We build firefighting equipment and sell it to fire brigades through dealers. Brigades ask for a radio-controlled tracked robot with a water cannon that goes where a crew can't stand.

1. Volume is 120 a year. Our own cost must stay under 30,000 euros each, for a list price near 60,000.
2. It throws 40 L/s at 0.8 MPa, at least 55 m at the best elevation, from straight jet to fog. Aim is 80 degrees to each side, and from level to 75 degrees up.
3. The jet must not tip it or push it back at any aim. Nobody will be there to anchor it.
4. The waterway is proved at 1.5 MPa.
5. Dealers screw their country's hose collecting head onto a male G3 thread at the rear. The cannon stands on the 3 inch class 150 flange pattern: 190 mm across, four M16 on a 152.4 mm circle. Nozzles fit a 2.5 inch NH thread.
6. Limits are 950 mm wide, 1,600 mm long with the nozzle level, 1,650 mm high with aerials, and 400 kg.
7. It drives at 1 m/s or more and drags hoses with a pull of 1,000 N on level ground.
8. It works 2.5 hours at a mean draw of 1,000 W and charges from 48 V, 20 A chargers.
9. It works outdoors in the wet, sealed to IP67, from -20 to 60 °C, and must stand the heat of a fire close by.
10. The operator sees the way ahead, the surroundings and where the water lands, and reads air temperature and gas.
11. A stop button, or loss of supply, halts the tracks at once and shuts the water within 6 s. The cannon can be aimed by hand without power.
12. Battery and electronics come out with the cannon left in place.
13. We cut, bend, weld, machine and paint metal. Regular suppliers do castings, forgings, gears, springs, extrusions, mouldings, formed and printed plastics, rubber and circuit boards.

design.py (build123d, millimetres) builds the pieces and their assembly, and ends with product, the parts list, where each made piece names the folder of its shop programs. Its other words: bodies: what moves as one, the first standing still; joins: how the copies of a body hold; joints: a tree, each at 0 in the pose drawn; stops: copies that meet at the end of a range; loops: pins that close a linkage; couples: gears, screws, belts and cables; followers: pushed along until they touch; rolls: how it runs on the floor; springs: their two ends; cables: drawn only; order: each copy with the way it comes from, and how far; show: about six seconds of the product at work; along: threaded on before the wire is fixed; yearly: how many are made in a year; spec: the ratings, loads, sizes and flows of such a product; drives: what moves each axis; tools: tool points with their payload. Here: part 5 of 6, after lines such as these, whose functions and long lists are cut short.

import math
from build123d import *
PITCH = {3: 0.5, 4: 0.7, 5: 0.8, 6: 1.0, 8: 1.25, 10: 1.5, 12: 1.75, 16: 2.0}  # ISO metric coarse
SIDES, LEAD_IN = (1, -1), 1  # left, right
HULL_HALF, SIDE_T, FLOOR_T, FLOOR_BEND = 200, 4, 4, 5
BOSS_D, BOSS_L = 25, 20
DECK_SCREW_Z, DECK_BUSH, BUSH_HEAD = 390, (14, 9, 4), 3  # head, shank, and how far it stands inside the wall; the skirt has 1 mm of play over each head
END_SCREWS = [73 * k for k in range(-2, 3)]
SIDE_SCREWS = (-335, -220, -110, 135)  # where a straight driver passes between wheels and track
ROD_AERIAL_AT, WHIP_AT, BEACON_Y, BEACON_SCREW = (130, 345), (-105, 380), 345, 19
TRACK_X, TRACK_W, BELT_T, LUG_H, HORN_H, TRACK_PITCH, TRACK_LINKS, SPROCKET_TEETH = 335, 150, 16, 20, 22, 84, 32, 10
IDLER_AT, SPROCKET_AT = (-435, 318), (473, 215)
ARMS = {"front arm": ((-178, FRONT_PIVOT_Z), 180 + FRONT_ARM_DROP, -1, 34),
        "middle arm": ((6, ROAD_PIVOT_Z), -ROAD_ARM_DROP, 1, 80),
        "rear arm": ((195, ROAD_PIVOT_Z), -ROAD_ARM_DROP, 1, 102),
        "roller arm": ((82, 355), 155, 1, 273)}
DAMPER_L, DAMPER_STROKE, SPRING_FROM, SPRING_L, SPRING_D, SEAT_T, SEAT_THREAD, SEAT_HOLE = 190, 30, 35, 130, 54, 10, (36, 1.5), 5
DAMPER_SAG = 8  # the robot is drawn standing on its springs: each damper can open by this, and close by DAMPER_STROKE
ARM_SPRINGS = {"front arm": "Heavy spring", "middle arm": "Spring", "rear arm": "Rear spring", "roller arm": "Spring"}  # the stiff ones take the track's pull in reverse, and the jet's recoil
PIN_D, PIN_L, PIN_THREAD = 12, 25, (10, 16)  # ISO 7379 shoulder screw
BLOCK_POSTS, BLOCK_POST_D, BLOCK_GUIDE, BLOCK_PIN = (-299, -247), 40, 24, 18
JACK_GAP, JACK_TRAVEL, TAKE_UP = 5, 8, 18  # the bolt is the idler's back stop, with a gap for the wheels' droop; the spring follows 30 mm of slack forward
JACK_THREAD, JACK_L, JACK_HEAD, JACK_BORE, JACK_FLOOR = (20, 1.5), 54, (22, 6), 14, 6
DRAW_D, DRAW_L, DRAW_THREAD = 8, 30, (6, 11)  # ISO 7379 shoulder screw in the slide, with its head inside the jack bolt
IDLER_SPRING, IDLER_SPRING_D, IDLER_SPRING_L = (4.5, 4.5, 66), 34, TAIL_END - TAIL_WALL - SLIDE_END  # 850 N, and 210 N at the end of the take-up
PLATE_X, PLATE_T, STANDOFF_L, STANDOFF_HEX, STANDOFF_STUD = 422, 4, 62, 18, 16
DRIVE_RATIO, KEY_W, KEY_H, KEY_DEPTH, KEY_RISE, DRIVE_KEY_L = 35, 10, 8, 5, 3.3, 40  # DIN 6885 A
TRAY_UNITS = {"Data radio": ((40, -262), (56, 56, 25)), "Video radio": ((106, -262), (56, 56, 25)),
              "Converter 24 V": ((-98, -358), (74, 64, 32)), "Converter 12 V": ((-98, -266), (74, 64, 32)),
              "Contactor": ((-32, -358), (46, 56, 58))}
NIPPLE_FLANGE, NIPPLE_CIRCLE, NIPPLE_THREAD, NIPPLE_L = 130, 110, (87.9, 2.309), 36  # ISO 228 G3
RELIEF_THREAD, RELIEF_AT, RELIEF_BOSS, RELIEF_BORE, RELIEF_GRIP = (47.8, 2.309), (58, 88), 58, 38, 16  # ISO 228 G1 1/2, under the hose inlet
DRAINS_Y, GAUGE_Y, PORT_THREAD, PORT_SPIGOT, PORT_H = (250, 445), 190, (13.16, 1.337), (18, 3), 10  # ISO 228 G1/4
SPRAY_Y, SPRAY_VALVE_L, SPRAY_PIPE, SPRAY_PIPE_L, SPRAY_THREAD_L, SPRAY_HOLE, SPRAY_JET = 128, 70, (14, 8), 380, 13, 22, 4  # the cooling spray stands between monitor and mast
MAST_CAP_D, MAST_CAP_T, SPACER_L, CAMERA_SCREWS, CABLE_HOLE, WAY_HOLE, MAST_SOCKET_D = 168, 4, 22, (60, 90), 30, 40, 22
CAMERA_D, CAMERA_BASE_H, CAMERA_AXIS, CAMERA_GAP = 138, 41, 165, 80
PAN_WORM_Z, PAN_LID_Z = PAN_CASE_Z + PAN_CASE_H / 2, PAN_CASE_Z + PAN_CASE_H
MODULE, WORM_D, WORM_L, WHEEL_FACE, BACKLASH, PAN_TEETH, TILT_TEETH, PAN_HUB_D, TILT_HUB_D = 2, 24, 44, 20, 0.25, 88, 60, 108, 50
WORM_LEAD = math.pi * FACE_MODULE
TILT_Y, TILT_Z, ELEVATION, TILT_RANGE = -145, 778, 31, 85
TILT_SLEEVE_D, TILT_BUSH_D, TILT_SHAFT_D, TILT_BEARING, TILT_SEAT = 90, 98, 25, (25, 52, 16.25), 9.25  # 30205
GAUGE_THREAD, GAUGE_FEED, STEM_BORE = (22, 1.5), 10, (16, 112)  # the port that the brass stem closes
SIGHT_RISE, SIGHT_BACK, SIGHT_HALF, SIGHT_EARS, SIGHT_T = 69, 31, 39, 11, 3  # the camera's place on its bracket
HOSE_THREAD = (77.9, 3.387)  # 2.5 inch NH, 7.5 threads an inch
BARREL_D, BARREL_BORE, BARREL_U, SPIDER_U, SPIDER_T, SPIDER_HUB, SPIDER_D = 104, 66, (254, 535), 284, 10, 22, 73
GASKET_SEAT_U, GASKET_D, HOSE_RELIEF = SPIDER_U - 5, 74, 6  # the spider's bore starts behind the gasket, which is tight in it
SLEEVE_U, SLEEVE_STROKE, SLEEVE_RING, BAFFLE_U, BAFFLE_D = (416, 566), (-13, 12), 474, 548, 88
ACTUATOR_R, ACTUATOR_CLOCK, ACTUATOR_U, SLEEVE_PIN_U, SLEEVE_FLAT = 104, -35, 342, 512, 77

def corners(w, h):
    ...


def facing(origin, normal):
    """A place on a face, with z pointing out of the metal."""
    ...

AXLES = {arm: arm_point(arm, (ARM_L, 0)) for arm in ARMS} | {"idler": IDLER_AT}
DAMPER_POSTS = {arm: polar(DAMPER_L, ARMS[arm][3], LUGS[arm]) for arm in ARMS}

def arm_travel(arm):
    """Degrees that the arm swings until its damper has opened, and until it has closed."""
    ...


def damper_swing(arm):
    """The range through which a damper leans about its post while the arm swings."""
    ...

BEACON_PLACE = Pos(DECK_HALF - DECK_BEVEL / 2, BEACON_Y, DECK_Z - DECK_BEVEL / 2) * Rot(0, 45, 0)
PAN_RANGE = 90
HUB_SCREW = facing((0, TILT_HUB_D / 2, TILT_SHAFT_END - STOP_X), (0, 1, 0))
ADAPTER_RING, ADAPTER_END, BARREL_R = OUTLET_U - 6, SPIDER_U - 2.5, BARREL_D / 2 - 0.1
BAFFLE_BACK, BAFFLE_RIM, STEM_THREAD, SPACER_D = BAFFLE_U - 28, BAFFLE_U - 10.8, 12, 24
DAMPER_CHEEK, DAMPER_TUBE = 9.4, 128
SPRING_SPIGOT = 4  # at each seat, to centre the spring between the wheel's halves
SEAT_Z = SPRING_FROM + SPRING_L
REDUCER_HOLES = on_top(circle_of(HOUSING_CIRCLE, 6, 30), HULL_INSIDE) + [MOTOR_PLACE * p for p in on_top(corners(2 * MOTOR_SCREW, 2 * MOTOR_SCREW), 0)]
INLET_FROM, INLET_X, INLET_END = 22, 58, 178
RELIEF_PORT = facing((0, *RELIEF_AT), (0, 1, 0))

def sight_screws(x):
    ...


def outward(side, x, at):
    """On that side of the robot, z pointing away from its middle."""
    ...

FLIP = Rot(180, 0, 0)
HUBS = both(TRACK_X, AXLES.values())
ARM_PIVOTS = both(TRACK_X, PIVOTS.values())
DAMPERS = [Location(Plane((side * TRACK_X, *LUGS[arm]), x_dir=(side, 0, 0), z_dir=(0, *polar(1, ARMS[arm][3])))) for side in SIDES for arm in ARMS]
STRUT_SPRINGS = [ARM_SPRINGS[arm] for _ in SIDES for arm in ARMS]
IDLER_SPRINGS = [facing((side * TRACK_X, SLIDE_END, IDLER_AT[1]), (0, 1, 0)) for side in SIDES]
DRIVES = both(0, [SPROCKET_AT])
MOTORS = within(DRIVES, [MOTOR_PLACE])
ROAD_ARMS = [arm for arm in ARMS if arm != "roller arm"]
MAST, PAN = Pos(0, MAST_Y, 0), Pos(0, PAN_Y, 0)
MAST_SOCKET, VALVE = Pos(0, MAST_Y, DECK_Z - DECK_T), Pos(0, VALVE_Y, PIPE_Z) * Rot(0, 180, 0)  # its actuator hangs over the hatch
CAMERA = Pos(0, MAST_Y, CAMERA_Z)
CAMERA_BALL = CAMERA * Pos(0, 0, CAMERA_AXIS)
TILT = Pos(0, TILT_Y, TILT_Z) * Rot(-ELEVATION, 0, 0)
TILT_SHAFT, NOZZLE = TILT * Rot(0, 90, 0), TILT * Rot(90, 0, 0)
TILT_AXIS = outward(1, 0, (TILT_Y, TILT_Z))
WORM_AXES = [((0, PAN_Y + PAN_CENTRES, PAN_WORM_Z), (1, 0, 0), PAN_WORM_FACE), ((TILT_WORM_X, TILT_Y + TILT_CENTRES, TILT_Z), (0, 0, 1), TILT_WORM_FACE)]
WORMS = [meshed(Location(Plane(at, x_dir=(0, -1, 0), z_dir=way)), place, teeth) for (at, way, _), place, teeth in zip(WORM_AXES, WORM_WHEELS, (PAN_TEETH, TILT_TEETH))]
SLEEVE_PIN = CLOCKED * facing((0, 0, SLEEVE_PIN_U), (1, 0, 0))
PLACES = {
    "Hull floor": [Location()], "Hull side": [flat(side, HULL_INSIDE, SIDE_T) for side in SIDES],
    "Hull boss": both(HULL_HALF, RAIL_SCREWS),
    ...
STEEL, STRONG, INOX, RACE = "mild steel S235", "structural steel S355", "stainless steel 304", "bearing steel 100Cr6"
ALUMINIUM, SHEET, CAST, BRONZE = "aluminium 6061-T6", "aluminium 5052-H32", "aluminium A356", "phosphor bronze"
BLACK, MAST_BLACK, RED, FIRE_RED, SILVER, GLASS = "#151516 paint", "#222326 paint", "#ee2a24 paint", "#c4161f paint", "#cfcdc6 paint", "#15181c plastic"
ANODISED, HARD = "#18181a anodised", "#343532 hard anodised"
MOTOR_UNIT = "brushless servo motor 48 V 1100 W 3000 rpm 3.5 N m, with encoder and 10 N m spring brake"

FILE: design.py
REDUCER_UNIT = f"helical bevel reducer {DRIVE_RATIO}:1, 35 mm hollow shaft, 200 N m"
PAN_UNIT, TILT_UNIT = (f"DC gear motor 24 V {rating}, with battery-free multi-turn absolute encoder and EMC filter" for rating in ("60 W, 355 rpm 1.2 N m", "90 W, 100 rpm 6 N m"))
ACTUATOR_UNIT = "linear actuator 24 V 3 A, 1500 N, 5 mm/s, 25 mm stroke, with absolute encoder and EMC filter"
VALVE_UNIT = "wafer butterfly valve DN80 PN16, EPDM seat, with modulating actuator 24 V 30 W 40 N m, CAN, IP68, shutting in 5 s when its supply fails"
DAMPER_UNIT = f"oil damper for a coil-over, {DAMPER_L + DAMPER_SAG} mm eye to eye, {DAMPER_SAG + DAMPER_STROKE} mm stroke"
CAMERA_UNIT = "pan-tilt ball camera 12 V 15 W with stepper motors, encoders and slip ring, IP67"
SIGHT_UNIT, DRIVING_UNIT, HEAT_UNIT = "flameproof camera 12 V 2 W", "driving camera M24, 12 V 2 W", "infrared temperature sensor M24, 12 V"
WHEEL_UNIT, NIPPLE_UNIT = "sealed ball bearing 6204-2RS, 20 x 47 x 14", "flush grease nipple DIN 3405 A, M6"
LAMP_UNIT, BEACON_UNIT = "flush LED lamp bar 12 V 18 W, IP67", "flashing beacon with sounder 12 V 3 W"


def made(folder, material, finish, **more):
    return {"folder": folder, "material": material, "finish": finish, **more}


def bought(name, finish, grams, **more):
    return {"bought": name, "finish": finish, "grams": grams, **more}


def stainless(name):
    return {"bought": name, "finish": "stainless steel"}


def male(d, pitch, length):
    return {"male": True, "d": d, "pitch": pitch, "from": [0, 0, 0], "to": [0, 0, -length]}


def female(d, place, depth, pitch=None):
    return {"male": False, "d": d, "pitch": pitch or PITCH[d], "from": point(place), "to": point(place, -depth)}


def point(place, z=0, x=0, y=0):
    return [round(v, 4) for v in (place * Pos(x, y, z)).position]


def direction(place, sign=1):
    return [round(sign * v, 6) for v in Plane(place).z_dir]


PIECES = {
    "Hull floor": made("hull_floor", STEEL, BLACK),
    "Hull side": made("hull_side", STEEL, BLACK),
    "Hull boss": made("hull_boss", STEEL, BLACK, threads=[female(10, Pos(0, 0, BOSS_L), BOSS_L)]),
    "Hull ledge": made("hull_ledge", STEEL, BLACK),
    "Hatch frame": made("hatch_frame", STEEL, BLACK),
    "Hatch gasket": made("hatch_gasket", "rubber EPDM", "black rubber"),
    "Hatch": made("hatch", SHEET, BLACK),
    "Hatch screw": stainless("ISO10642 M6x16"),
    "Battery bar": made("battery_bar", STEEL, BLACK),
    "Tray lug": made("tray_lug", STEEL, BLACK),
    "Tow eye": made("tow_eye", STEEL, BLACK),
    "Deck bush": made("deck_bush", STEEL, BLACK, threads=[female(5, Pos(0, 0, BUSH_HEAD), BUSH_HEAD + SIDE_T + DECK_BUSH[2])]),
    "Side seal": made("side_seal", "foam", "black rubber"),
    "End seal": made("end_seal", "foam", "black rubber"),
    "Deck": made("deck", STEEL, RED),
    "Deck screw, thread lock": stainless("ISO7380 M5x12"),
    "Deck plug": bought("blanking plug M12 x 1.5 with its sealing ring, IP68", "black plastic", 1.5, material="PA6", threads=[male(12, 1.5, 8)]),
    "Bridge": made("bridge", STEEL, BLACK),
    "Bridge screw, thread lock": stainless("ISO4762 M8x16"),
    "Tray": made("tray", SHEET, "aluminium"),
    "Tray screw, thread lock": stainless("ISO4762 M6x12"),
    "Data radio": bought("data radio 900 MHz, 12 V 3 W", "aluminium", 120),
    "Video radio": bought("video radio 1.4 GHz, 12 V 10 W", "aluminium", 140),
    "Converter 24 V": bought("DC converter 48 V to 24 V 400 W", "aluminium", 340),
    "Converter 12 V": bought("DC converter 48 V to 12 V 120 W", "aluminium", 280),
    "Contactor": bought("two-pole DC contactor 48 V 100 A with precharge, coil 12 V", "black plastic", 350),
    "Fuse holder": bought("panel fuse box 58 V with a latched lid, IP67: 80 A main fuse, 25 A charging fuse and two 10 A branch fuses", "black plastic", 190),
    "Fuse holder screw": stainless("ISO7380 M4x8"),
    "Motor driver": bought("brushless servo driver 48 V 30 A, 60 A peak, CAN, with brake output", "aluminium", 550),
    "Unit screw, thread lock": stainless("ISO4762 M4x8"),
    "Board spacer": bought("spacer sleeve 3.2 x 6 x 8", "aluminium", 0.5),
    "Controller board": made("controller_board", "FR4", "green"),
    "Controller screw": stainless("ISO4762 M3x14"),
    "Battery": bought("lithium battery pack 48 V 60 Ah in a steel case, with BMS protection and thermistor", "#2b4a7a paint", 22000),
    "Battery screw, thread lock": stainless("ISO4762 M8x16"),
    "Lamp bar": bought(LAMP_UNIT, BLACK, 380),
    "Lamp optic": bought(LAMP_UNIT, "#eef0f2 plastic", 30, material="PC"),
    "Lamp gasket": bought(LAMP_UNIT, "black rubber", 3, material="rubber EPDM"),
    "Lamp screw, thread lock": stainless("ISO7380 M4x12"),
    "Stop button": bought("latching emergency stop button M22, IP67, 2 NC", "red plastic", 70, threads=[male(22, 1.5, 20)]),
    "Isolator switch": bought("battery isolator switch 48 V 100 A", "black plastic", 120, threads=[male(22, 1.5, 20)]),
    "Switch nut": bought("panel nut M22 x 1.5", "nickel", 7, threads=[female(22, Pos(0, 0, 4), 4, 1.5)]),
    "Charge socket": bought("charge socket 48 V 20 A with cap, IP67", "black plastic", 45, threads=[male(24, 1.5, 20)]),
    "Hull vent": bought("membrane vent plug M12, IP68", "stainless steel", 12, threads=[male(12, 1, 8)]),
    "Temperature sensor": bought(HEAT_UNIT, "stainless steel", 90, threads=[male(24, 1.5, 30)]),
    "Driving camera": bought(DRIVING_UNIT, "dark grey paint", 80, threads=[male(24, 1.5, 30)]),
    "Sensor window": bought(HEAT_UNIT, GLASS, 2, material="glass"),
    "Driving camera window": bought(DRIVING_UNIT, GLASS, 2, material="glass"),
    "Panel nut": bought("panel nut M24 x 1.5", "nickel", 9, threads=[female(24, Pos(0, 0, 4), 4, 1.5)]),
    "Rod aerial": bought("glass fibre rod antenna 1.4 GHz on an N bulkhead mount", "#b4b8bf paint", 320, threads=[male(16, 1.5, 16)]),
    "Whip aerial": bought("whip antenna 900 MHz on an N bulkhead mount", "stainless steel", 180, threads=[male(16, 1.5, 16)]),
    "Deck socket": bought("M16 keyed panel socket with angled plug, 5 poles, 16 A, IP67", "black plastic", 45, threads=[male(16, 1.5, 10)]),
    "Cable gland": {"bought": "GLAND M16", "finish": "black plastic"},
    "Deck nut": bought("panel nut M16 x 1.5", "nickel", 4, threads=[female(16, Pos(0, 0, 4), 4, 1.5)]),
    "Beacon": bought(BEACON_UNIT, "chrome", 260, threads=[female(5, facing((0, side * BEACON_SCREW, 0), (0, 0, -1)), 9) for side in SIDES]),
    "Beacon lens": bought(BEACON_UNIT, "#e02020 plastic", 25, material="PC"),
    "Beacon screw, thread lock": stainless("ISO7380 M5x8"),
    "Rail": made("rail", STRONG, BLACK),
    "Rail screw": stainless("ISO4762 M10x25"),
    "Rail doubler": made("rail_doubler", STRONG, BLACK),
    "Pivot post": made("pivot_post", STRONG, BLACK),
    "Damper post": made("damper_post", STRONG, BLACK),
    "Tensioner post": made("tensioner_post", STRONG, BLACK),
    "Plate post": made("plate_post", STRONG, BLACK),
    "Road arm": made("road_arm", STRONG, BLACK),
    "Roller arm": made("roller_arm", STRONG, BLACK),
    "Idler slide": made("idler_slide", STRONG, BLACK),
    "Pivot boss": made("pivot_boss", STRONG, BLACK),
    "Pivot nipple": bought(NIPPLE_UNIT, "stainless steel", 2, threads=[male(6, PITCH[6], 6)]),
    "Pivot bush": bought("flanged sintered bronze bush 25 x 30 x 18.5", "bronze", 34, material="sintered bronze"),
    "Pivot washer": bought("large washer ISO 7093 M10", "stainless steel", 12, material="stainless steel 304"),
    "Pivot screw, thread lock": stainless("ISO4762 M10x20"),
    "Axle boss": made("axle_boss", STRONG, BLACK),
    "Axle": made("axle", "steel C45", "zinc steel"),
    "Wheel bearing outer ring": bought(WHEEL_UNIT, "steel", 70, material=RACE),
    "Wheel bearing inner ring": bought(WHEEL_UNIT, "steel", 36, material=RACE),
    "Front wheel": made("front_wheel", ALUMINIUM, ANODISED),
    "Road wheel": made("road_wheel", ALUMINIUM, ANODISED),
    "Idler wheel": made("idler_wheel", ALUMINIUM, ANODISED),
    "Axle washer": bought("hardened thick washer DIN 6340 M10", "zinc steel", 16, material="steel C45"),
    "Axle screw, thread lock": stainless("ISO4762 M10x20"),
    "Wheel cap": made("wheel_cap", ALUMINIUM, ANODISED),
    "Cap screw": stainless("ISO7380 M6x30"),
    "Damper body": bought(DAMPER_UNIT, ANODISED, 260, threads=[female(PIN_THREAD[0], facing((DAMPER_CHEEK / 2 - PIN_L / 2, 0, 0), (1, 0, 0)), DAMPER_CHEEK)]),
    "Damper rod": bought(DAMPER_UNIT, "chrome", 170, threads=[{"male": True, "d": SEAT_THREAD[0], "pitch": SEAT_THREAD[1], "from": [0, 0, SEAT_Z - SPRING_SPIGOT], "to": [0, 0, SEAT_Z + SEAT_T]}]),
    "Spring": made("spring", "spring steel", "#3a3a3c paint"),
    "Heavy spring": made("heavy_spring", "spring steel", "#3a3a3c paint"),
    "Rear spring": made("rear_spring", "spring steel", "#3a3a3c paint"),
    "Idler spring": made("idler_spring", "spring steel", "#3a3a3c paint"),
    "Spring seat": made("spring_seat", ALUMINIUM, ANODISED, threads=[female(SEAT_THREAD[0], Pos(0, 0, SEAT_T), SEAT_T, SEAT_THREAD[1])]),
    "Damper pin, thread lock": bought("shoulder screw ISO 7379 12 x 25, M10", "blackened steel", 46, threads=[{"male": True, "d": PIN_THREAD[0], "pitch": PITCH[PIN_THREAD[0]], "from": [0, 0, -PIN_L], "to": [0, 0, -PIN_L - PIN_THREAD[1]]}]),
    "Eye washer": bought("large washer ISO 7093 M8", "stainless steel", 6, material="stainless steel 304"),
    "Eye screw, thread lock": stainless("ISO4762 M8x12"),
    "Tensioner block": made("tensioner_block", ALUMINIUM, "#b9a583 anodised"),
    "Block washer": bought("large washer ISO 7093 M10", "stainless steel", 12, material="stainless steel 304"),
    "Block screw": stainless("ISO4762 M10x20"),
    "Jack bolt": made("jack_bolt", "stainless steel 303", "stainless steel", threads=[{"male": True, "d": JACK_THREAD[0], "pitch": JACK_THREAD[1], "from": [0, 0, -3], "to": [0, 0, -JACK_L]}]),
    "Jack lock screw": bought("set screw M6 x 12 with a brass tip", "stainless steel", 2, material=INOX, threads=[male(6, PITCH[6], 12)]),
    "Draw screw, thread lock": bought("shoulder screw ISO 7379 8 x 30, M6", "stainless steel", 19, material=INOX, threads=[{"male": True, "d": DRAW_THREAD[0], "pitch": PITCH[DRAW_THREAD[0]], "from": [0, 0, -DRAW_L], "to": [0, 0, -DRAW_L - DRAW_THREAD[1]]}]),
    "Track": bought(f"rubber track {TRACK_W} x {TRACK_PITCH} x {TRACK_LINKS} with aramid cords and steel bars", "#1d1d1d rubber", 12500, material="rubber CR"),
    "Plate standoff": made("plate_standoff", "stainless steel 303", "stainless steel", threads=[male(10, PITCH[10], STANDOFF_STUD), female(8, Pos(0, 0, STANDOFF_L), 17)]),
    "Side plate": made("side_plate", SHEET, RED),
    "Plate screw, thread lock": stainless("ISO7380 M8x16"),
    "Reducer case": bought(REDUCER_UNIT, "grey paint", 6200, threads=[female(8, p, 18) for p in REDUCER_HOLES]),
    "Reducer output": bought(REDUCER_UNIT, "steel", 950),
    "Reducer input": bought(REDUCER_UNIT, "steel", 500),
    "Track motor stator": bought(MOTOR_UNIT, BLACK, 4300),
    "Track motor rotor": bought(MOTOR_UNIT, "steel", 2200),
    "Track motor brake": bought(MOTOR_UNIT, "zinc steel", 1500),
    "Track motor encoder": bought(MOTOR_UNIT, "black plastic", 90),
    "Motor screw": stainless("ISO4762 M8x25"),
    "Drive housing": made("drive_housing", ALUMINIUM, ANODISED),
    "Housing O-ring": {"bought": "ORING 130x3", "material": "rubber NBR"},
    "Housing screw": stainless("ISO4762 M8x30"),
    "Drive bearing outer ring": bought("ball bearing 6207-2RS, 35 x 72 x 17", "steel", 190, material=RACE),
    "Drive bearing inner ring": bought("ball bearing 6207-2RS, 35 x 72 x 17", "steel", 100, material=RACE),
    "Drive seal": bought("rotary shaft seal 50 x 72 x 8, double lip", "black rubber", 30, material="rubber NBR"),
    "Drive shaft": made("drive_shaft", "alloy steel 42CrMo4", "blackened steel"),
    "Drive key": bought("parallel key DIN6885 A 10 x 8 x 40", "steel", 24, material="steel C45"),
    "Sprocket hub": made("sprocket_hub", "steel C45", "zinc steel"),
    "Sprocket": made("sprocket", "wear steel 450 HB", BLACK),
    "Sprocket screw, thread lock": stainless("ISO4762 M10x30"),
    "Shaft washer": bought("hardened thick washer DIN 6340 M16", "zinc steel", 60, material="steel C45"),
    "Shaft screw, thread lock": stainless("ISO4762 M16x30"),
    "Feed pipe": made("feed_pipe", INOX, "stainless steel"),
    "Inlet pipe": made("inlet_pipe", INOX, "stainless steel"),
    "Water valve": bought(VALVE_UNIT, "stainless steel", 3000, material=INOX),
    "Valve disc": bought(VALVE_UNIT, "stainless steel", 400, material=INOX),
    "Valve flange": made("valve_flange", INOX, "stainless steel"),
    "Valve screw": stainless("ISO4762 M16x90"),
    "Valve nut": stainless("ISO4032 M16"),
    "Relief valve": bought("spring-loaded intake relief valve G1 1/2, set to 9 bar, with its sealing ring", "aluminium", 550, material=ALUMINIUM, threads=[male(*RELIEF_THREAD, RELIEF_GRIP)]),
    "Spray valve": bought("coaxial solenoid valve G1/4 DN8, 16 bar, 12 V 8 W, normally closed, with its sealing ring", "stainless steel", 330, material=INOX,
                          threads=[male(*PORT_THREAD, PORT_H), female(PORT_THREAD[0], Pos(0, 0, SPRAY_VALVE_L), SPRAY_THREAD_L, PORT_THREAD[1])]),
    "Spray pipe": made("spray_pipe", INOX, BLACK, threads=[{"male": True, "d": PORT_THREAD[0], "pitch": PORT_THREAD[1], "from": [0, 0, z], "to": [0, 0, z + SPRAY_THREAD_L]} for z in (0, SPRAY_PIPE_L - SPRAY_THREAD_L)]),
    "Spray head": bought("open upright spray head G1/4 with deflector, 0.4 L/s at 6 bar", BLACK, 45, material="brass C360", threads=[female(PORT_THREAD[0], FLIP, SPRAY_THREAD_L, PORT_THREAD[1])]),
    "Spray grommet": bought("sealing grommet 14 mm for a 22 mm hole, IP67", "black rubber", 2, material="rubber EPDM"),
    "Pipe boss": made("pipe_boss", INOX, "stainless steel", threads=[female(PORT_THREAD[0], Pos(0, 0, PORT_H), PORT_H + PORT_SPIGOT[1], PORT_THREAD[1])]),
    "Pressure sensor": bought("pressure transmitter G1/4, 0 to 16 bar, 5 V, with its sealing ring", "stainless steel", 70, material=INOX, threads=[male(*PORT_THREAD, PORT_H)]),
    "Drain valve": bought("automatic drain valve G1/4, 16 bar, open under 0.4 bar, with sealing ring and 8 mm push-in outlet", "stainless steel", 55, material=INOX, threads=[male(*PORT_THREAD, PORT_H)]),
    "Drain tube": bought("polyamide tube 8 x 6", "black plastic", 3, material="PA12"),
    "Drain gland": {"bought": "GLAND M16", "finish": "black plastic"},
    "Drain grommet": bought("sealing grommet 8 mm for a 25 mm hole in 6 mm plate, IP67", "black rubber", 2, material="rubber EPDM"),
    "Pipe elbow": bought("butt weld elbow 90 degrees DN80, long radius, 88.9 x 3.2", "stainless steel", 1170, material=INOX),
    "Riser pipe": made("riser_pipe", INOX, "stainless steel"),
    "Riser flange": made("riser_flange", INOX, "stainless steel"),
    "Inlet nipple": made("inlet_nipple", INOX, "stainless steel"),
    "Inlet gasket": made("inlet_gasket", "rubber EPDM", "black rubber"),
    "Hose inlet": bought("two-way collecting head G3 to 2 x Storz 65 with check flaps and a G1 1/2 port, 16 bar", "aluminium", 2600, material="aluminium A356", threads=[female(NIPPLE_THREAD[0], Pos(0, 0, NIPPLE_L + 14), NIPPLE_L + 14 - INLET_FROM, NIPPLE_THREAD[1]), female(RELIEF_THREAD[0], RELIEF_PORT, RELIEF_GRIP + 4, RELIEF_THREAD[1])]),
    "Swivel gasket": bought("flat gasket G3, 77 x 87 x 3", "black rubber", 5, material="rubber EPDM"),
    "Inlet screw": stainless("ISO4762 M8x20"),
    "Mast foot": made("mast_foot", STEEL, MAST_BLACK),
    "Mast tube": made("mast_tube", STEEL, MAST_BLACK),
    "Mast disc": made("mast_disc", STEEL, MAST_BLACK),
    "Mast screw, thread lock": stainless("ISO7380 M6x16"),
    "Mast socket": bought("keyed panel socket M23, 12 poles, IP67", "nickel", 45, threads=[male(MAST_SOCKET_D, 1.5, 16), {"male": True, "d": 23, "pitch": 1, "from": [0, 0, 5], "to": [0, 0, 15]}]),
    "Mast plug": bought("keyed cable plug M23, 12 poles, IP67", "nickel", 70, threads=[female(23, facing((0, 0, 5), (0, 0, -1)), 10, 1)]),
    "Edge grommet": bought("open grommet 34 mm for a 40 mm hole in 6 mm plate", "black rubber", 6, material="rubber EPDM"),
    "Camera grommet": bought("sealing grommet 7 mm for a 30 mm hole, IP67", "black rubber", 7, material="rubber EPDM"),
    "Camera spacer": made("camera_spacer", ALUMINIUM, ANODISED),
    "Camera collar": made("camera_collar", STEEL, MAST_BLACK),
    "Camera screw": stainless("ISO4762 M6x40"),
    "Air probe": bought("air temperature and humidity probe M12", "stainless steel", 20, threads=[male(12, 1, 14)]),
    "Gas sensor": bought("combustible gas sensor head M12", "stainless steel", 60, threads=[male(12, 1, 14)]),
    "Camera base": bought(CAMERA_UNIT, SILVER, 900, threads=[female(6, facing((x, y, 0), (0, 0, -1)), 13) for x, y in corners(*CAMERA_SCREWS)]),
    "Camera fork": bought(CAMERA_UNIT, SILVER, 1000),
    "Camera ball": bought(CAMERA_UNIT, SILVER, 800),
    "Camera window": bought(CAMERA_UNIT, GLASS, 14, material="glass"),
    "Camera lamp window": bought(CAMERA_UNIT, GLASS, 3, material="glass"),
    "Monitor base": made("monitor_base", ALUMINIUM, FIRE_RED),
    "Monitor stud": bought("stud DIN 976 M16 x 55, A4-70", "stainless steel", 72, material="stainless steel 304", threads=[male(16, PITCH[16], 55)]),
    "Monitor washer": bought("small washer ISO 7092 M16", "stainless steel", 8, material="stainless steel 304"),
    "Monitor nut": stainless("ISO4035 M16"),
    "Swivel O-ring": {"bought": "ORING 90x3", "material": "rubber NBR"},
    "Pan gear case": made("pan_case", ALUMINIUM, FIRE_RED),
    "Pan case screw": stainless("ISO7380 M5x16"),
    "Pan housing": made("pan_housing", ALUMINIUM, FIRE_RED),
    "Pan housing screw": stainless("ISO4762 M6x20"),
    "Neck plug": bought("screw plug DIN908 M12x1.5, hexagon socket 6", "stainless steel", 13, material=INOX, threads=[male(12, 1.5, 12)]),
    "Pan bearing outer ring": bought("stainless ball bearing S6919-2RS, 95 x 130 x 18", "stainless steel", 380, material="stainless steel 420"),
    "Pan bearing inner ring": bought("stainless ball bearing S6919-2RS, 95 x 130 x 18", "stainless steel", 230, material="stainless steel 420"),
    "Swivel tube": made("swivel_tube", ALUMINIUM, FIRE_RED),
    "Neck screw": stainless("ISO4762 M8x16"),
    "Pan key": bought("parallel key DIN6885 A 10 x 8 x 25", "steel", 14, material="steel C45"),
    "Pan stop screw, thread lock": stainless("ISO4762 M6x10"),
    "Pan worm wheel": made("pan_wheel", BRONZE, "bronze"),
    "Pan circlip": bought("shaft circlip DIN 471 95 x 3, groove 91.5 x 3.15", "blackened steel", 49, material="spring steel"),
    "Pan worm": made("pan_worm", "stainless steel 420", "stainless steel"),
    "Tilt worm": made("tilt_worm", "stainless steel 420", "stainless steel"),
    "Worm bearing outer ring": {"bought": "BEARING 6202"},
    "Worm bearing inner ring": {"bought": "BEARING 6202"},
    "Worm cap": made("worm_cap", ALUMINIUM, FIRE_RED),
    "Worm seal": bought("rotary shaft seal 15 x 26 x 7", "black rubber", 5, material="rubber NBR"),
    "Worm cap screw": stainless("ISO4762 M4x16"),
    "Worm nipple": bought(NIPPLE_UNIT, "stainless steel", 2, threads=[male(6, PITCH[6], 6)]),
    "Pan gearmotor": bought(PAN_UNIT, BLACK, 850),
    "Pan gearmotor shaft": bought(PAN_UNIT, "steel", 18),
    "Tilt gearmotor": bought(TILT_UNIT, BLACK, 1100),
    "Tilt gearmotor shaft": bought(TILT_UNIT, "steel", 18),
    "Gearmotor screw": stainless("ISO4762 M4x30"),
    "Pan knob": made("pan_knob", "PA12", "black plastic"),
    "Tilt handwheel": made("tilt_handwheel", "PA12", "black plastic"),
    "Handwheel screw": stainless("ISO7380 M4x12"),
    "Monitor body": made("monitor_body", CAST, FIRE_RED),
    "Tilt bush": made("tilt_bush", BRONZE, "bronze"),
    "Seal bush": made("seal_bush", BRONZE, "bronze"),
    "Tilt bearing outer ring": bought("taper roller bearing 30205, 25 x 52 x 16.25", "steel", 50, material=RACE),
    "Tilt bearing inner ring": bought("taper roller bearing 30205, 25 x 52 x 16.25", "steel", 100, material=RACE),
    "Outlet elbow": made("outlet_elbow", CAST, FIRE_RED),
    "Tilt sleeve": made("tilt_sleeve", INOX, "stainless steel"),
    "Tilt O-ring": {"bought": "ORING 85x3", "material": "rubber NBR"},
    "Tilt shaft": made("tilt_shaft", INOX, "stainless steel"),
    "Shaft O-ring": {"bought": "ORING 20x3", "material": "rubber NBR"},
    "Shaft root O-ring": {"bought": "ORING 35x3", "material": "rubber NBR"},
    "Tilt shaft screw": stainless("ISO4762 M6x20"),
    "Tilt key": bought("parallel key DIN6885 A 8 x 7 x 32", "steel", 13, material="steel C45"),
    "Tilt worm wheel": bought(f"stock worm wheel CuSn12, throated, module {MODULE}, {TILT_TEETH} teeth, single start right hand, bore 25 H7 with keyway and M8 set screw hole", "bronze", 2100, material=BRONZE,
                              threads=[female(8, HUB_SCREW, (TILT_HUB_D - TILT_SHAFT_D) / 2)]),
    "Tilt end plate": made("tilt_end_plate", "stainless steel 303", "stainless steel"),
    "Tilt wheel screw, thread lock": stainless("ISO7380 M10x25"),
    "Gear case cap": bought("rubber-covered end cap VK 130 x 12", "black rubber", 110, material="rubber NBR"),
    "Cover back": made("cover_back", STEEL, BLACK),
    "Tilt gear case": made("tilt_case", ALUMINIUM, ANODISED),
    "Tilt case screw": stainless("ISO4762 M8x20"),
    "Tilt stop screw, thread lock": stainless("ISO4762 M8x10"),
    "Grommet": bought("cable grommet 8 mm for a 20 mm hole", "black rubber", 0.6, material="rubber EPDM"),
    "Junction box": bought("sealed terminal box, 16 poles, IP67", "grey plastic", 35),
    "Junction screw": stainless("ISO4762 M4x8"),
    "Weld nut": bought("hexagon weld nut DIN 929 M4", "zinc steel", 1.3, material="mild steel S235", threads=[female(4, Pos(0, 0, 3.5), 3.5)]),
    "Drive cover": made("drive_cover", "ABS", "#1f2224 plastic"),
    "Cover screw": stainless("ISO7380 M4x8"),
    "Control box": made("control_box", ALUMINIUM, ANODISED),
    "Box screw": stainless("ISO7380 M6x16"),
    "Monitor board": made("monitor_board", "FR4", "green"),
    "Monitor board screw": stainless("ISO4762 M3x6"),
    "Lid gasket": made("lid_gasket", "foam", "black rubber"),
    "Lid spacer": bought("spacer sleeve 4.3 x 7 x 2", "aluminium", 0.1),
    "Control lid": made("control_lid", ALUMINIUM, ANODISED),
    "Lid screw": stainless("ISO7380 M4x12"),
    "Box button": bought("sealed push button M16, 24 V", "black plastic", 12, threads=[male(16, 1, 12)]),
    "Box light": bought("panel LED M6, 24 V", "chrome", 2, threads=[male(6, 0.75, 10)]),
    "Box aerial": bought("helical stub antenna 868 MHz, 50 ohm, M6 mount", "black plastic", 4, threads=[male(6, 0.75, 8)]),
    "Pan encoder plug": bought("M12 keyed panel socket with moulded plug, 8 A, IP67", "#3f7fd6 plastic", 40, threads=[male(12, 1, 10)]),
    "Pan motor plug": bought("M12 keyed panel socket with moulded plug, 8 A, IP67", "#55585c plastic", 40, threads=[male(12, 1, 10)]),
    "Supply plug": bought("M12 L-coded panel socket with moulded plug, 5 poles, 16 A, IP67", "black plastic", 40, threads=[male(12, 1, 10)]),
    "Brass stem": made("brass_stem", "brass C360", "brass", threads=[male(*GAUGE_THREAD, 12)]),
    "Sight bracket": made("sight_bracket", INOX, "stainless steel"),
    "Bracket screw, thread lock": stainless("ISO7380 M5x10"),
    "Sight camera": bought(SIGHT_UNIT, "stainless steel", 750, threads=[female(4, p, 10) for p in sight_screws(SIGHT_HALF - SIGHT_T)]),
    "Sight window": bought(SIGHT_UNIT, GLASS, 12, material="glass"),
    "Sight screw, thread lock": stainless("ISO7380 M4x8"),
    "Outlet adapter": made("outlet_adapter", ALUMINIUM, HARD, threads=[{"male": True, "d": HOSE_THREAD[0], "pitch": HOSE_THREAD[1], "from": [0, 0, BARREL_U[0] + 6], "to": [0, 0, ADAPTER_END - 4]}]),
    "Adapter O-ring": {"bought": "ORING 67x3", "material": "rubber NBR"},
    "Adapter screw": stainless("ISO4762 M6x16"),

    "Nozzle barrel": made("nozzle_barrel", ALUMINIUM, HARD, threads=[female(HOSE_THREAD[0], Pos(0, 0, GASKET_SEAT_U - HOSE_RELIEF), GASKET_SEAT_U - HOSE_RELIEF - BARREL_U[0], HOSE_THREAD[1])]),
    "Nozzle gasket": made("nozzle_gasket", "rubber EPDM", "black rubber"),
    "Nozzle spider": made("nozzle_spider", INOX, "stainless steel", threads=[female(STEM_THREAD, Pos(0, 0, SPIDER_HUB), SPIDER_HUB)]),
    "Baffle stem": made("baffle_stem", "stainless steel 303", "stainless steel", threads=[{"male": True, "d": STEM_THREAD, "pitch": PITCH[STEM_THREAD], "from": [0, 0, a], "to": [0, 0, b]} for a, b in ((SPIDER_U, SPIDER_U + SPIDER_HUB - 3), (BAFFLE_BACK + 3, BAFFLE_BACK + 22))]),
    "Baffle": made("baffle", ALUMINIUM, "#a9adb2 hard anodised", threads=[female(STEM_THREAD, facing((0, 0, BAFFLE_BACK), (0, 0, -1)), 26)]),
    "Sleeve O-ring": {"bought": "ORING 99x3", "material": "rubber NBR"},
    "Pattern sleeve": made("pattern_sleeve", ALUMINIUM, HARD),
    "Guide lug": made("guide_lug", ALUMINIUM, HARD),
    "Guide band": bought("PTFE guide strip 6 x 1.5, cut to length", "#8a6d4a plastic", 6, material="PTFE", flexible=True),
    "Sleeve top screw": stainless("ISO7380 M5x8"),
    "Actuator case": bought(ACTUATOR_UNIT, HARD, 1000),
    "Actuator rod": bought(ACTUATOR_UNIT, HARD, 160),
    "Actuator screw": stainless("ISO4762 M6x16"),
    "Sleeve spacer": made("sleeve_spacer", ALUMINIUM, HARD),
    "Sleeve washer": bought("large washer ISO 7093 M8", "stainless steel", 6, material="stainless steel 304"),
    "Sleeve screw, thread lock": stainless("ISO4762 M8x50"),
}


def some(name, k=0, parts=1):
    """The copies of a piece, or the k-th of so many equal shares of them."""
    count = len(PLACES[name]) // parts
    return [f"{name}-{k * count + i + 1}" for i in range(count)]


def every(*names, k=0, parts=1):
    return [copy for name in names for copy in some(name, k, parts)]


def place_of(copy):
    name, _, number = copy.rpartition("-")
    return PLACES[name][int(number) - 1]


def put(names, way, travel, **more):
    return [{"put": names, "from": list(way), "travel": travel, **more}]


def fit(names, travel=60, sign=1):
    """Steps that bring each copy in along its own axis; those that come the same way share a step."""
    ways = {}
    for name in names:
        ways.setdefault(tuple(direction(place_of(name), sign)), []).append(name)
    return [step for way, alike in ways.items() for step in put(alike, way, travel)]


def led(names, *path):
    return [{"put": names, "path": path}]


def first(*names):
    return [{"put": list(names)}]


def group(name, steps, **way):
    return [{"group": name, "steps": steps}, {"put": ["@" + name], **way}]


def hinge(name, on, moves, place, span=None, sign=1, **more):
    return {"name": name, "type": "hinge", "on": on, "moves": moves, "at": point(place), "axis": direction(place, sign), **({"range": span} if span else {}), **more}


X, Y, Z = (1, 0, 0), (0, 1, 0), (0, 0, 1)
LESS_X, LESS_Y, LESS_Z = (-1, 0, 0), (0, -1, 0), (0, 0, -1)
JET = direction(NOZZLE)
bodies, joins, joints, loops, couples, springs, stops, followers, drives = {"hull": ["Hull floor-1"]}, [], [], [], [], [], [], [], []
hull_steps, drive_steps, gear_steps, plate_steps = [], [], [], []

for s, (side, hand) in enumerate(zip(SIDES, ("left", "right"))):
    def one(name):
        return f"{name}-{s + 1}"

    def half(*names):
        return every(*names, k=s, parts=2)

    out, back = (side, 0, 0), (-side, 0, 0)

    # Hull: MAG welded
    bosses = half("Hull boss")
    joins += [[one(name), "Hull floor-1", "weld"] for name in ("Hull side", "Tow eye")] + [[name, one("Hull side"), "weld"] for name in bosses + half("Hull ledge", "Tray lug")]
    bushes = some("Deck bush")[2 * len(END_SCREWS):][s * len(SIDE_SCREWS):(s + 1) * len(SIDE_SCREWS)]
    joins += [[name, one("Hull side"), "weld"] for name in bushes] + [[one("Side seal"), one("Hull side"), "glue"], [one("End seal"), "Hull floor-1", "glue"]]
    hull_steps += group(f"{hand} hull side", first(one("Hull side")) + put(bosses + bushes, out, 30) + put(half("Hull ledge", "Tray lug"), back, 50), **{"from": out, "travel": 80}) + put([one("Tow eye")], Y, 70)

    # Track drive
    outer, inner, keys, washers, screws = (half(name) for name in ("Drive bearing outer ring", "Drive bearing inner ring", "Drive key", "Shaft washer", "Shaft screw, thread lock"))
    bodies[f"{hand} sprocket"] = half("Drive shaft", "Sprocket hub", "Sprocket", "Sprocket screw, thread lock", "Reducer output") + inner + keys + washers + screws
    bodies[f"{hand} rotor"] = half("Track motor rotor", "Reducer input")
    joints += [hinge(f"{hand} track", "hull", f"{hand} sprocket", DRIVES[s] * Pos(0, 0, TRACK_X), sign=side), hinge(f"{hand} motor", "hull", f"{hand} rotor", MOTORS[s])]
    couples += [{"follows": f"{hand} motor", "drive": f"{hand} track", "ratio": DRIVE_RATIO * side, "between": [one("Reducer input"), one("Reducer output")], "unit": True}]
    drives += [{"joint": f"{hand} track", "by": [one("Track motor stator"), one("Track motor rotor")], "rated": 110, "peak": 220, "speed": 514, "brake": True}]
    joins += [[name, one("Drive housing"), "press"] for name in outer + [one("Drive seal")]] + [[name, one("Drive shaft"), "press"] for name in inner]
    drive_steps += group(f"{hand} motor", first(*half("Reducer case", "Reducer output", "Reducer input"))
                         + put(half("Track motor stator", "Track motor rotor", "Track motor brake", "Track motor encoder"), LESS_Y, 60) + fit(half("Motor screw"), 30),
                         path=[[-45 * side, 0, 0], [0, -160, 0], [0, 0, 300]])
    drive_steps += group(f"{hand} shaft", first(one("Drive housing")) + put([outer[0], inner[0]], back, 30) + put([one("Drive shaft")], out, 230) + put([outer[1], inner[1]], out, 90)
                         + put([one("Drive seal")], out, 70) + put(keys, (0, 0, -side), 30) + put([one("Housing O-ring")], back, 130), **{"from": out, "travel": 150})
    drive_steps += fit(half("Housing screw"), 40) + put([one("Sprocket hub")], out, 70)
    drive_steps += fit(washers[1:], 10) + fit(screws[1:], 35) + [step for name in (washers[0], screws[0]) for step in led([name], (-35 * side, 0, 0), (0, -150, 0), (0, 0, 250))]

    # Rail, arms and wheels
    posts = half("Pivot post", "Damper post", "Tensioner post", "Plate post")
    joins += [[name, one("Rail"), "weld"] for name in posts + half("Rail doubler")] + [[name, one("Rail doubler"), "weld"] for name in half("Tensioner post")]
    hull_steps += group(f"{hand} rail", first(one("Rail")) + put(half("Rail doubler"), out, 20) + put(posts, out, 30), **{"from": out, "travel": 140}) + fit(half("Rail screw"), 40)
    outer_halves = []
    for a, arm in enumerate(AXLES):
        w, k = s * len(AXLES) + a, s * len(ARMS) + a
        name = f"{hand} {arm}"
        turning = f"{hand} " + {"idler": "idler", "roller arm": "top roller"}.get(arm, arm.replace("arm", "wheel"))
        plate = one("Idler slide") if arm == "idler" else one("Roller arm") if arm == "roller arm" else f"Road arm-{s * len(ROAD_ARMS) + a + 1}"
        wheels = half("Idler wheel") if arm == "idler" else half("Front wheel") if arm == "front arm" else some("Road wheel", 3 * s + a - 1, 6)
        outer, inner, washers, screws, caps, cap_screws = (some(piece, w, len(HUBS)) for piece in (
            "Wheel bearing outer ring", "Wheel bearing inner ring", "Axle washer", "Axle screw, thread lock", "Wheel cap", "Cap screw"))
        boss, axle = f"Axle boss-{w + 1}", f"Axle-{w + 1}"
        bodies[turning] = [axle] + wheels + inner + washers + screws + caps + cap_screws
        joins += [[boss, plate, "weld"]] + [[ring_, boss, "press"] for ring_ in outer] + [[ring_, axle, "press"] for ring_ in inner]
        couples += [{"follows": turning, "drive": f"{hand} track", "between": [wheels[0], one("Sprocket")], "belt": one("Track")}]
        welding = first(plate) + put([boss], out, 40)
        bearings = put([outer[1], inner[1]], back, 25) + put([axle], out, 80) + put([outer[0], inner[0]], out, 50)
        outer_half, wheeling = (fit([wheels[e]], 40) + fit([washers[e]], 25) + fit([screws[e]], 40) + fit([caps[e]], 25) + fit(cap_screws[4 * e:4 * e + 4], 35) for e in (0, 1))
        outer_halves += outer_half
        if arm == "idler":
            bodies[f"{hand} idler slide"] = [plate, boss, one("Draw screw, thread lock")] + outer
            joints += [{"name": f"{hand} take-up", "type": "slide", "on": "hull", "moves": f"{hand} idler slide", "at": [side * TRACK_X, sum(BLOCK_POSTS) / 2, IDLER_AT[1]], "axis": LESS_Y,
                        "range": [-JACK_GAP, TAKE_UP]}, hinge(turning, f"{hand} idler slide", turning, HUBS[w], sign=side)]
            springs += [{"copy": one("Idler spring"), "from": [f"{hand} idler slide", point(IDLER_SPRINGS[s])], "to": ["hull", point(IDLER_SPRINGS[s], IDLER_SPRING_L)]}]
            stops += [{"joint": f"{hand} take-up", "at": end, "between": [plate, other]} for end, other in ((-JACK_GAP, one("Jack bolt")), (TAKE_UP, half("Tensioner post")[1]))]
            followers += [{"joint": f"{hand} take-up", "between": [wheels[0], one("Track")], "toward": 1}]  # the spring pushes the idler out until the track is taut
            jack = fit(half("Jack bolt"), 60) + fit(half("Draw screw, thread lock"), 90)
            gear_steps += group(name, welding + bearings + wheeling + put([one("Idler spring")], Y, 20) + put([one("Tensioner block")], out, 50) + jack, **{"from": out, "travel": 170})
            gear_steps += fit(half("Block washer"), 20) + fit(half("Block screw") + half("Plate standoff")[:1], 40)
            continue
        pivot, nipple, body, rod, seat = (f"{piece}-{k + 1}" for piece in ("Pivot boss", "Pivot nipple", "Damper body", "Damper rod", "Spring seat"))
        bushes, spring = some("Pivot bush", k, len(DAMPERS)), some(ARM_SPRINGS[arm])[STRUT_SPRINGS[:k].count(ARM_SPRINGS[arm])]
        low_pin = f"Damper pin, thread lock-{k + 1}"
        bodies |= {name: [plate, pivot, boss, nipple] + bushes + outer, f"{name} damper": [body, low_pin], f"{name} rod": [rod, seat]}
        joins += [[pivot, plate, "weld"]] + [[bush, pivot, "press"] for bush in bushes]
        along = direction(DAMPERS[k])
        joints += [hinge(name, "hull", name, ARM_PIVOTS[k], arm_travel(arm), side * ARMS[arm][2]), hinge(turning, name, turning, HUBS[w], sign=side),
                   hinge(f"{name} eye", "hull", f"{name} rod", outward(side, TRACK_X, DAMPER_POSTS[arm]), damper_swing(arm), side),
                   {"name": f"{name} stroke", "type": "slide", "on": f"{name} rod", "moves": f"{name} damper", "at": point(DAMPERS[k], DAMPER_TUBE), "axis": along, "range": [-DAMPER_SAG, DAMPER_STROKE]}]
        loops += [{"between": [f"{name} damper", name], "at": point(DAMPERS[k]), "axis": X}]
        springs += [{"copy": spring, "from": [f"{name} damper", point(DAMPERS[k], SPRING_FROM)], "to": [f"{name} rod", point(DAMPERS[k], SEAT_Z)]}]
        stops += [{"joint": name, "at": end, "between": [body, rod]} for end in arm_travel(arm)]
        strut = group(f"{name} strut", first(body, rod) + put([spring], along, 180) + put([seat], along, 45), **{"from": along, "travel": 60})
        gear_steps += group(name, welding + put([pivot], out, 40) + fit(bushes, 25) + fit([nipple], 10) + bearings + strut + fit([low_pin], 45) + wheeling, **{"from": out, "travel": 170})
        gear_steps += fit([f"Eye washer-{k + 1}", f"Pivot washer-{k + 1}"], 10) + fit([f"Eye screw, thread lock-{k + 1}"], 20) + fit(half("Pivot screw, thread lock")[a - 1:a] if a else half("Plate standoff")[1:], 30)
    # The endless track is laid round the sprocket, and both slide on from the side with the idler drawn back; the wheels' outer halves then shut the guide horns in.
    gear_steps += group(f"{hand} belt", first(one("Sprocket")) + [{"put": [one("Track")], "in_place": "wound"}], **{"from": out, "travel": 180})
    gear_steps += fit(half("Sprocket screw, thread lock"), 40) + outer_halves + fit(half("Jack lock screw"), 20)
    plate_steps += put([one("Side plate")], out, 20) + fit(half("Plate screw, thread lock"), 25)

# Monitor
pan_stops = some("Pan stop screw, thread lock")
pan_bearing, tilt_bearing = (every("Worm bearing outer ring", "Worm bearing inner ring", k=k, parts=2) for k in (0, 1))
bodies |= {
    "turret": every("Swivel tube", "Neck screw", "Pan key", "Pan worm wheel", "Pan circlip", "Pan bearing inner ring", "Monitor body", "Tilt bush", "Tilt bearing outer ring", "Cover back", "Tilt gear case",
                    "Tilt case screw", "Gear case cap", "Weld nut", "Grommet", "Junction box", "Junction screw", "Drive cover", "Cover screw", "Tilt gearmotor", "Seal bush") + some("Swivel O-ring")[1:] + pan_stops[:1]
    + every("Worm cap", "Worm seal", "Worm cap screw", "Gearmotor screw", "Worm bearing outer ring", "Worm nipple", k=1, parts=2),
    "pan worm": every("Pan worm", "Pan gearmotor shaft", "Pan knob") + every("Worm bearing inner ring", "Handwheel screw", k=0, parts=2),
    "tilt worm": every("Tilt worm", "Tilt gearmotor shaft", "Tilt handwheel") + every("Worm bearing inner ring", "Handwheel screw", k=1, parts=2),
    "outlet": every("Outlet elbow", "Tilt sleeve", "Tilt O-ring", "Tilt shaft", "Shaft root O-ring", "Shaft O-ring", "Tilt shaft screw", "Tilt key", "Tilt worm wheel", "Tilt stop screw, thread lock", "Tilt end plate", "Tilt wheel screw, thread lock",
                    "Tilt bearing inner ring", "Brass stem", "Sight bracket", "Bracket screw, thread lock", "Sight camera", "Sight window", "Sight screw, thread lock", "Outlet adapter", "Adapter O-ring", "Adapter screw",
                    "Nozzle barrel", "Nozzle gasket", "Nozzle spider", "Baffle stem", "Baffle", "Sleeve O-ring", "Actuator case", "Actuator screw"),
    "sleeve": every("Pattern sleeve", "Guide lug", "Guide band", "Sleeve top screw", "Actuator rod", "Sleeve spacer", "Sleeve washer", "Sleeve screw, thread lock"),
    "valve disc": every("Valve disc"), "camera fork": every("Camera fork"), "camera ball": every("Camera ball", "Camera window", "Camera lamp window")}
joints += [hinge("pan", "hull", "turret", PAN * Pos(0, 0, PAN_WORM_Z), [-PAN_RANGE, PAN_RANGE]), hinge("pan worm", "hull", "pan worm", WORMS[0]),
           hinge("tilt", "turret", "outlet", TILT_AXIS, [-ELEVATION, TILT_RANGE - ELEVATION], -1), hinge("tilt worm", "turret", "tilt worm", WORMS[1]),
           {"name": "pattern", "type": "slide", "on": "outlet", "moves": "sleeve", "at": point(NOZZLE, SLEEVE_PIN_U), "axis": JET, "range": list(SLEEVE_STROKE)},
           hinge("water valve", "hull", "valve disc", VALVE, [0, 90]), hinge("camera pan", "hull", "camera fork", CAMERA * Pos(0, 0, CAMERA_BASE_H)), hinge("camera tilt", "camera fork", "camera ball", CAMERA_BALL * Rot(0, -90, 0), [-15, 90])]
stops += [{"joint": "tilt", "at": end, "between": ["Tilt stop screw, thread lock-1", "Tilt gear case-1"]} for end in (-ELEVATION, TILT_RANGE - ELEVATION)]
couples += [{"follows": "pan worm", "drive": "pan", "ratio": PAN_TEETH, "between": ["Pan worm-1", "Pan worm wheel-1"]},
            {"follows": "tilt worm", "drive": "tilt", "ratio": TILT_TEETH, "between": ["Tilt worm-1", "Tilt worm wheel-1"]}]
drives += [{"joint": "pan", "by": ["Pan gearmotor-1", "Pan gearmotor shaft-1"], "rated": 42, "peak": 84, "speed": 24},
           {"joint": "tilt", "by": ["Tilt gearmotor-1", "Tilt gearmotor shaft-1"], "rated": 90, "peak": 110, "speed": 10},  # its bridge limits the current to what worm bearings and shaft bear
           {"joint": "pattern", "by": ["Actuator case-1", "Actuator rod-1"], "rated": 1500, "peak": 1800, "speed": 5},  # turning the fog into a straight jet takes 750 N: 1100 with the bands' friction of 0.1 and the O-ring, 1500 at 0.2
           {"joint": "water valve", "by": ["Water valve-1", "Valve disc-1"], "rated": 40, "peak": 50, "speed": 18},
           {"joint": "camera pan", "by": ["Camera base-1", "Camera fork-1"], "rated": 1, "peak": 1.5, "speed": 60},
           {"joint": "camera tilt", "by": ["Camera fork-1", "Camera ball-1"], "rated": 0.5, "peak": 0.8, "speed": 40}]
joins += [["Pan circlip-1", "Swivel tube-1", "snap"]] + [[name, "Cover back-1", "weld"] for name in some("Weld nut")]
joins += [[name, "Hull floor-1", "weld"] for name in some("Hatch frame") + some("Deck bush")[:2 * len(END_SCREWS)]] + [[name, "Hatch frame-1", "weld"] for name in some("Battery bar")]
joins += [[a + "-1", b + "-1", "weld"] for a, b in (("Inlet pipe", "Inlet nipple"), ("Feed pipe", "Pipe elbow"), ("Pipe elbow", "Riser pipe"), ("Riser pipe", "Riser flange"),  # TIG
                                                    ("Mast tube", "Mast foot"), ("Mast tube", "Mast disc"), ("Camera collar", "Mast disc"))]
joins += [[part, pipe_ + " pipe-1", "weld"] for part, pipe_ in zip(every("Pipe boss", "Valve flange"), ("Feed", "Inlet", "Feed", "Feed", "Feed", "Inlet"))]
joins += [[tube, seal, "press"] for tube, seal in zip(some("Drain tube"), every("Drain grommet", "Drain gland"))]  # their rubber is pressed onto the tube
joins += [[name, seat, "press"] for seat, names in {
    "Pan housing-1": some("Pan bearing outer ring"), "Swivel tube-1": some("Pan bearing inner ring"), "Monitor body-1": ["Tilt bush-1", "Seal bush-1", "Tilt bearing outer ring-1"],
    "Outlet elbow-1": ["Tilt sleeve-1"], "Pattern sleeve-1": ["Guide lug-1"], "Tilt shaft-1": ["Tilt bearing inner ring-1"], "Pan gear case-1": pan_bearing[:2], "Pan worm-1": pan_bearing[2:],
    "Tilt gear case-1": tilt_bearing[:2] + ["Gear case cap-1"], "Tilt worm-1": tilt_bearing[2:], "Worm cap-1": ["Worm seal-1"], "Worm cap-2": ["Worm seal-2"]}.items() for name in names]


def worm_steps(k, axis, rings, clear):
    at, way, face = WORM_AXES[k]
    against = [-v for v in way]
    return (put([f"{axis} worm-1"], way, 2 * face + 10, lead=WORM_LEAD, at=list(at)) + put([rings[0], rings[2]], way, 75) + put([rings[1], rings[3]], against, 20)
            + led(every(f"{axis} gearmotor", f"{axis} gearmotor shaft"), [12 * v for v in against], clear) + led(some("Gearmotor screw", k, 2), [31 * v for v in against], clear)
            + group(f"{axis} worm cap", first(f"Worm cap-{k + 1}") + put([f"Worm seal-{k + 1}"], way, 10), **{"from": way, "travel": 70}) + fit(some("Worm cap screw", k, 2), 25))


def each(name, travel=60, sign=1):
    return fit(some(name), travel, sign)


monitor_steps = [
    *each("Monitor stud"), *each("Monitor base", 40), *each("Monitor washer"), *each("Monitor nut"), *each("Pan gear case", 20), *fit(["Worm nipple-1"], 10), *each("Pan case screw", 60),
    *group("turret", first("Monitor body-1") + put(["Tilt bush-1"], LESS_X, 40) + put(["Seal bush-1"], X, 40)
           + group("swivel", first("Swivel tube-1") + put(["Swivel O-ring-3"], Z, 15), **{"from": LESS_Z, "travel": 25}) + each("Neck screw", 25)
           + group("pan bearings", first("Pan housing-1") + each("Neck plug", 20) + fit(pan_stops[1:], 20) + put(["Pan bearing outer ring-1", "Pan bearing inner ring-1"], LESS_Z, 30) + put(["Pan bearing outer ring-2", "Pan bearing inner ring-2"], Z, 30),
                   **{"from": LESS_Z, "travel": 140})
           + put(["Pan key-1"], X, 70) + group("pan wheel", first("Pan worm wheel-1") + fit(pan_stops[:1], 20), **{"from": LESS_Z, "travel": 70}) + each("Pan circlip", 40, -1) + put(["Swivel O-ring-4"], LESS_Z, 25) + put(["Swivel O-ring-2"], LESS_Z, 15), **{"from": Z, "travel": 80}),
    *each("Pan housing screw", 320), *worm_steps(0, "Pan", pan_bearing, (-120, 0, 0)), *each("Pan knob", 30), *fit(["Handwheel screw-1"], 20),
    *group("elbow", first("Outlet elbow-1") + group("tilt sleeve", first("Tilt sleeve-1") + put(["Tilt O-ring-1"], LESS_X, 12) + put(["Tilt O-ring-2"], X, 14), **{"from": X, "travel": 25}),
           **{"from": LESS_X, "travel": 25}),
    *group("tilt shaft", first("Tilt shaft-1") + put(["Shaft root O-ring-1"], X, 300) + put(["Shaft O-ring-1"], X, 80) + put(["Shaft O-ring-2"], X, 70), **{"from": LESS_X, "travel": 310}), *each("Tilt shaft screw", 25),
    *put(every("Tilt bearing outer ring", "Tilt bearing inner ring"), X, 60), *put(["Tilt key-1"], [-v for v in direction(TILT)], 20),
    *group("cover back", first("Cover back-1") + each("Weld nut", 6) + each("Grommet", 10) + each("Junction box", 50) + each("Junction screw", 50), **{"from": X, "travel": 60}),
    *group("tilt case", first("Tilt gear case-1") + fit(["Worm nipple-2"], 10), **{"from": X, "travel": 60}), *each("Tilt case screw"),
    *group("tilt wheel", first("Tilt worm wheel-1") + each("Tilt stop screw, thread lock", 55), **{"from": X, "travel": 60}), *each("Tilt end plate", 30), *each("Tilt wheel screw, thread lock", 50),
    *worm_steps(1, "Tilt", tilt_bearing, (120, 0, 0)), *each("Gear case cap", 20), *put(["Drive cover-1"], X, 80), *each("Cover screw", 15), *each("Tilt handwheel", 25), *fit(["Handwheel screw-2"], 20),
    *group("adapter", first("Outlet adapter-1") + each("Adapter O-ring", 12, -1), **{"from": JET, "travel": 25}), *each("Adapter screw", 45),
    *group("nozzle", first("Nozzle barrel-1") + group("spider", first("Nozzle spider-1") + each("Baffle stem", 20), **{"from": direction(NOZZLE, -1), "travel": 300}) + each("Nozzle gasket", 40, -1)
           + each("Baffle", 40) + each("Sleeve O-ring", 100)
           + group("sleeve", first("Pattern sleeve-1") + [{"put": some("Guide band"), "in_place": "wound"}] + each("Sleeve top screw", 15), **{"from": JET, "travel": 160}) + each("Guide lug", 30), **{"from": JET, "travel": 40}),
    *each("Sleeve spacer", 20), *put(every("Actuator case", "Actuator rod"), direction(SLEEVE_PIN), 50), *each("Actuator screw", 20), *each("Sleeve washer", 10), *each("Sleeve screw, thread lock"),
    *each("Brass stem", 20), *each("Sight bracket", 20), *each("Bracket screw, thread lock", 100), *put(every("Sight camera", "Sight window"), direction(TILT), 70), *each("Sight screw, thread lock", 12),
    *each("Control box", 20), *each("Box screw", 50), *each("Monitor board", 40), *each("Monitor board screw", 40), *fit(every("Pan encoder plug", "Pan motor plug", "Supply plug", "Box aerial", "Cable gland"), 15),
    *each("Lid gasket", 10), *each("Lid spacer", 10), *group("lid", first("Control lid-1") + fit(every("Box button", "Box light"), 25), **{"from": LESS_Y, "travel": 25}), *each("Lid screw", 20)]
order = [
    *first("Hull floor-1"), *led(["Hatch frame-1"], (0, 0, 100), (0, -35, 0), (0, 0, 200)), *each("Battery bar", 300), *fit(some("Deck bush")[:2 * len(END_SCREWS)], 15), *hull_steps,
    *each("Charge socket"), *led(["Panel nut-3"], (0, -200, 0), (0, 0, 150)), *each("Hull vent"), *each("Stop button"), *each("Isolator switch"),
    *[step for name in some("Switch nut")[:2] for step in led([name], (0, 0, -50), (20, -150, 0) if name.endswith("2") else (0, -150, 0), (0, 0, 150))],
    *drive_steps, *gear_steps,
    *put(every("Lamp bar", "Lamp optic", "Lamp gasket"), LESS_Y, 50), *each("Lamp screw, thread lock"),
    *led(["Drain gland-1"], (0, 0, 40), (0, -120, 0), (0, 0, 250)),
    *group("water main", first("Feed pipe-1") + put(["Valve flange-1"], Y, 20) + fit(["Pipe boss-1", "Pipe boss-3", "Pipe boss-4"], 10)
           + put(["Pipe elbow-1"], LESS_Y, 20) + put(["Riser pipe-1"], Z, 20) + put(["Riser flange-1"], Z, 20)
           + put(every("Water valve", "Valve disc"), Y, 40)  # both spools are welded, pickled and cold before they meet the valve
           + group("inlet spool", first("Inlet pipe-1") + put(["Valve flange-2"], LESS_Y, 20) + fit(["Pipe boss-2"], 10) + put(["Inlet nipple-1"], Y, 20), **{"from": Y, "travel": 40})
           + [step for name in every("Valve screw", "Valve nut") for step in led([name], direction(place_of(name), 95), (round(2 * place_of(name).position.X), 0, 0))]
           + put(["Inlet gasket-1"], Y, 60) + fit(["Swivel O-ring-1"], 20) + fit(every("Pressure sensor", "Spray valve", "Drain valve"), 20), path=[[0, -150, 0], [0, 0, 20], [0, -45, 0], [0, 0, 300]]),
    *put(some("Drain tube"), LESS_Z, 120), *each("Fuse holder", 35), *each("Fuse holder screw", 20),
    *each("Inlet screw"), *group("hose inlet", first("Hose inlet-1") + each("Swivel gasket", 40, -1) + each("Relief valve", 25), **{"from": Y, "travel": 60}),
    *group("bridge", first("Bridge-1") + fit(["Edge grommet-2"], 15) + each("Mast socket", 25) + fit(["Switch nut-3"], 20) + each("Motor driver", 20) + fit(some("Unit screw, thread lock")[-4:], 20), **{"from": Z, "travel": 130}), *each("Bridge screw, thread lock", 110),
    *put(["Side seal-1"], X, 10), *put(["Side seal-2"], LESS_X, 10), *each("End seal", 10),
    *group("deck", first("Deck-1") + fit(every("Temperature sensor", "Sensor window")) + fit(every("Driving camera", "Driving camera window")) + fit(some("Panel nut")[:2], 45)
           + fit(every("Rod aerial", "Whip aerial", "Deck socket"), 25) + each("Deck nut", 20) + each("Spray grommet", 10) + put(every("Beacon", "Beacon lens"), direction(BEACON_PLACE), 20) + each("Beacon screw, thread lock", 15),
           **{"from": Z, "travel": 130}), *each("Deck screw, thread lock", 16), *fit(every("Deck plug", "Mast plug"), 20),
    *group("mast", first("Mast tube-1") + put(["Mast foot-1"], LESS_Z, 20) + put(["Mast disc-1"], Z, 20) + each("Camera collar", 20)
           + each("Camera grommet", 35) + fit(["Edge grommet-1"], 15, -1) + fit(every("Air probe", "Gas sensor"), 20), **{"from": Z, "travel": 70}), *each("Mast screw, thread lock", 25),
    *each("Camera spacer", 30), *put(["Mast disc-2"], Z, 20), *put(every("Camera base", "Camera fork", "Camera ball", "Camera window", "Camera lamp window"), Z, 20), *each("Camera screw", 45),
    *monitor_steps, *each("Spray pipe", 90), *each("Spray head", 20),
    *group("tray", first("Tray-1") + put(every(*TRAY_UNITS), Z, 70) + fit(some("Unit screw, thread lock")[:-4], 70) + each("Board spacer", 70) + each("Controller board", 70) + each("Controller screw", 70),
           path=[[0, 0, -30], [0, 100, 0], [0, 0, -220]]), *each("Tray screw, thread lock", 180),
    *put(some("Battery"), LESS_Z, 150), *each("Battery screw, thread lock", 50),
    *group("hatch", first("Hatch-1") + each("Drain grommet", 15) + each("Hatch gasket", 10), **{"from": LESS_Z, "travel": 30}), *each("Hatch screw", 25),
    *plate_steps]


# ---------------------------------------------------------------- Cables
def laid(body, d, *corners):
    """Points of a cable that runs straight between corners and bends at each with 3.2 diameters' radius."""
    line = [Vector(p) for p in corners]
    ways = [(b - a).normalized() for a, b in zip(line, line[1:])]
    spots = [(line[0], ways[0])]
    for p, a, b in zip(line[1:], ways, ways[1:]):
        back = 3.2 * d * math.tan(math.radians(a.get_angle(b) / 2))
        spots += [(p - a * back, a), (p + b * back, b)]
    return [[body, [round(v, 2) for v in p], [round(v, 4) for v in way]] for p, way in spots + [(line[-1], ways[-1])]]
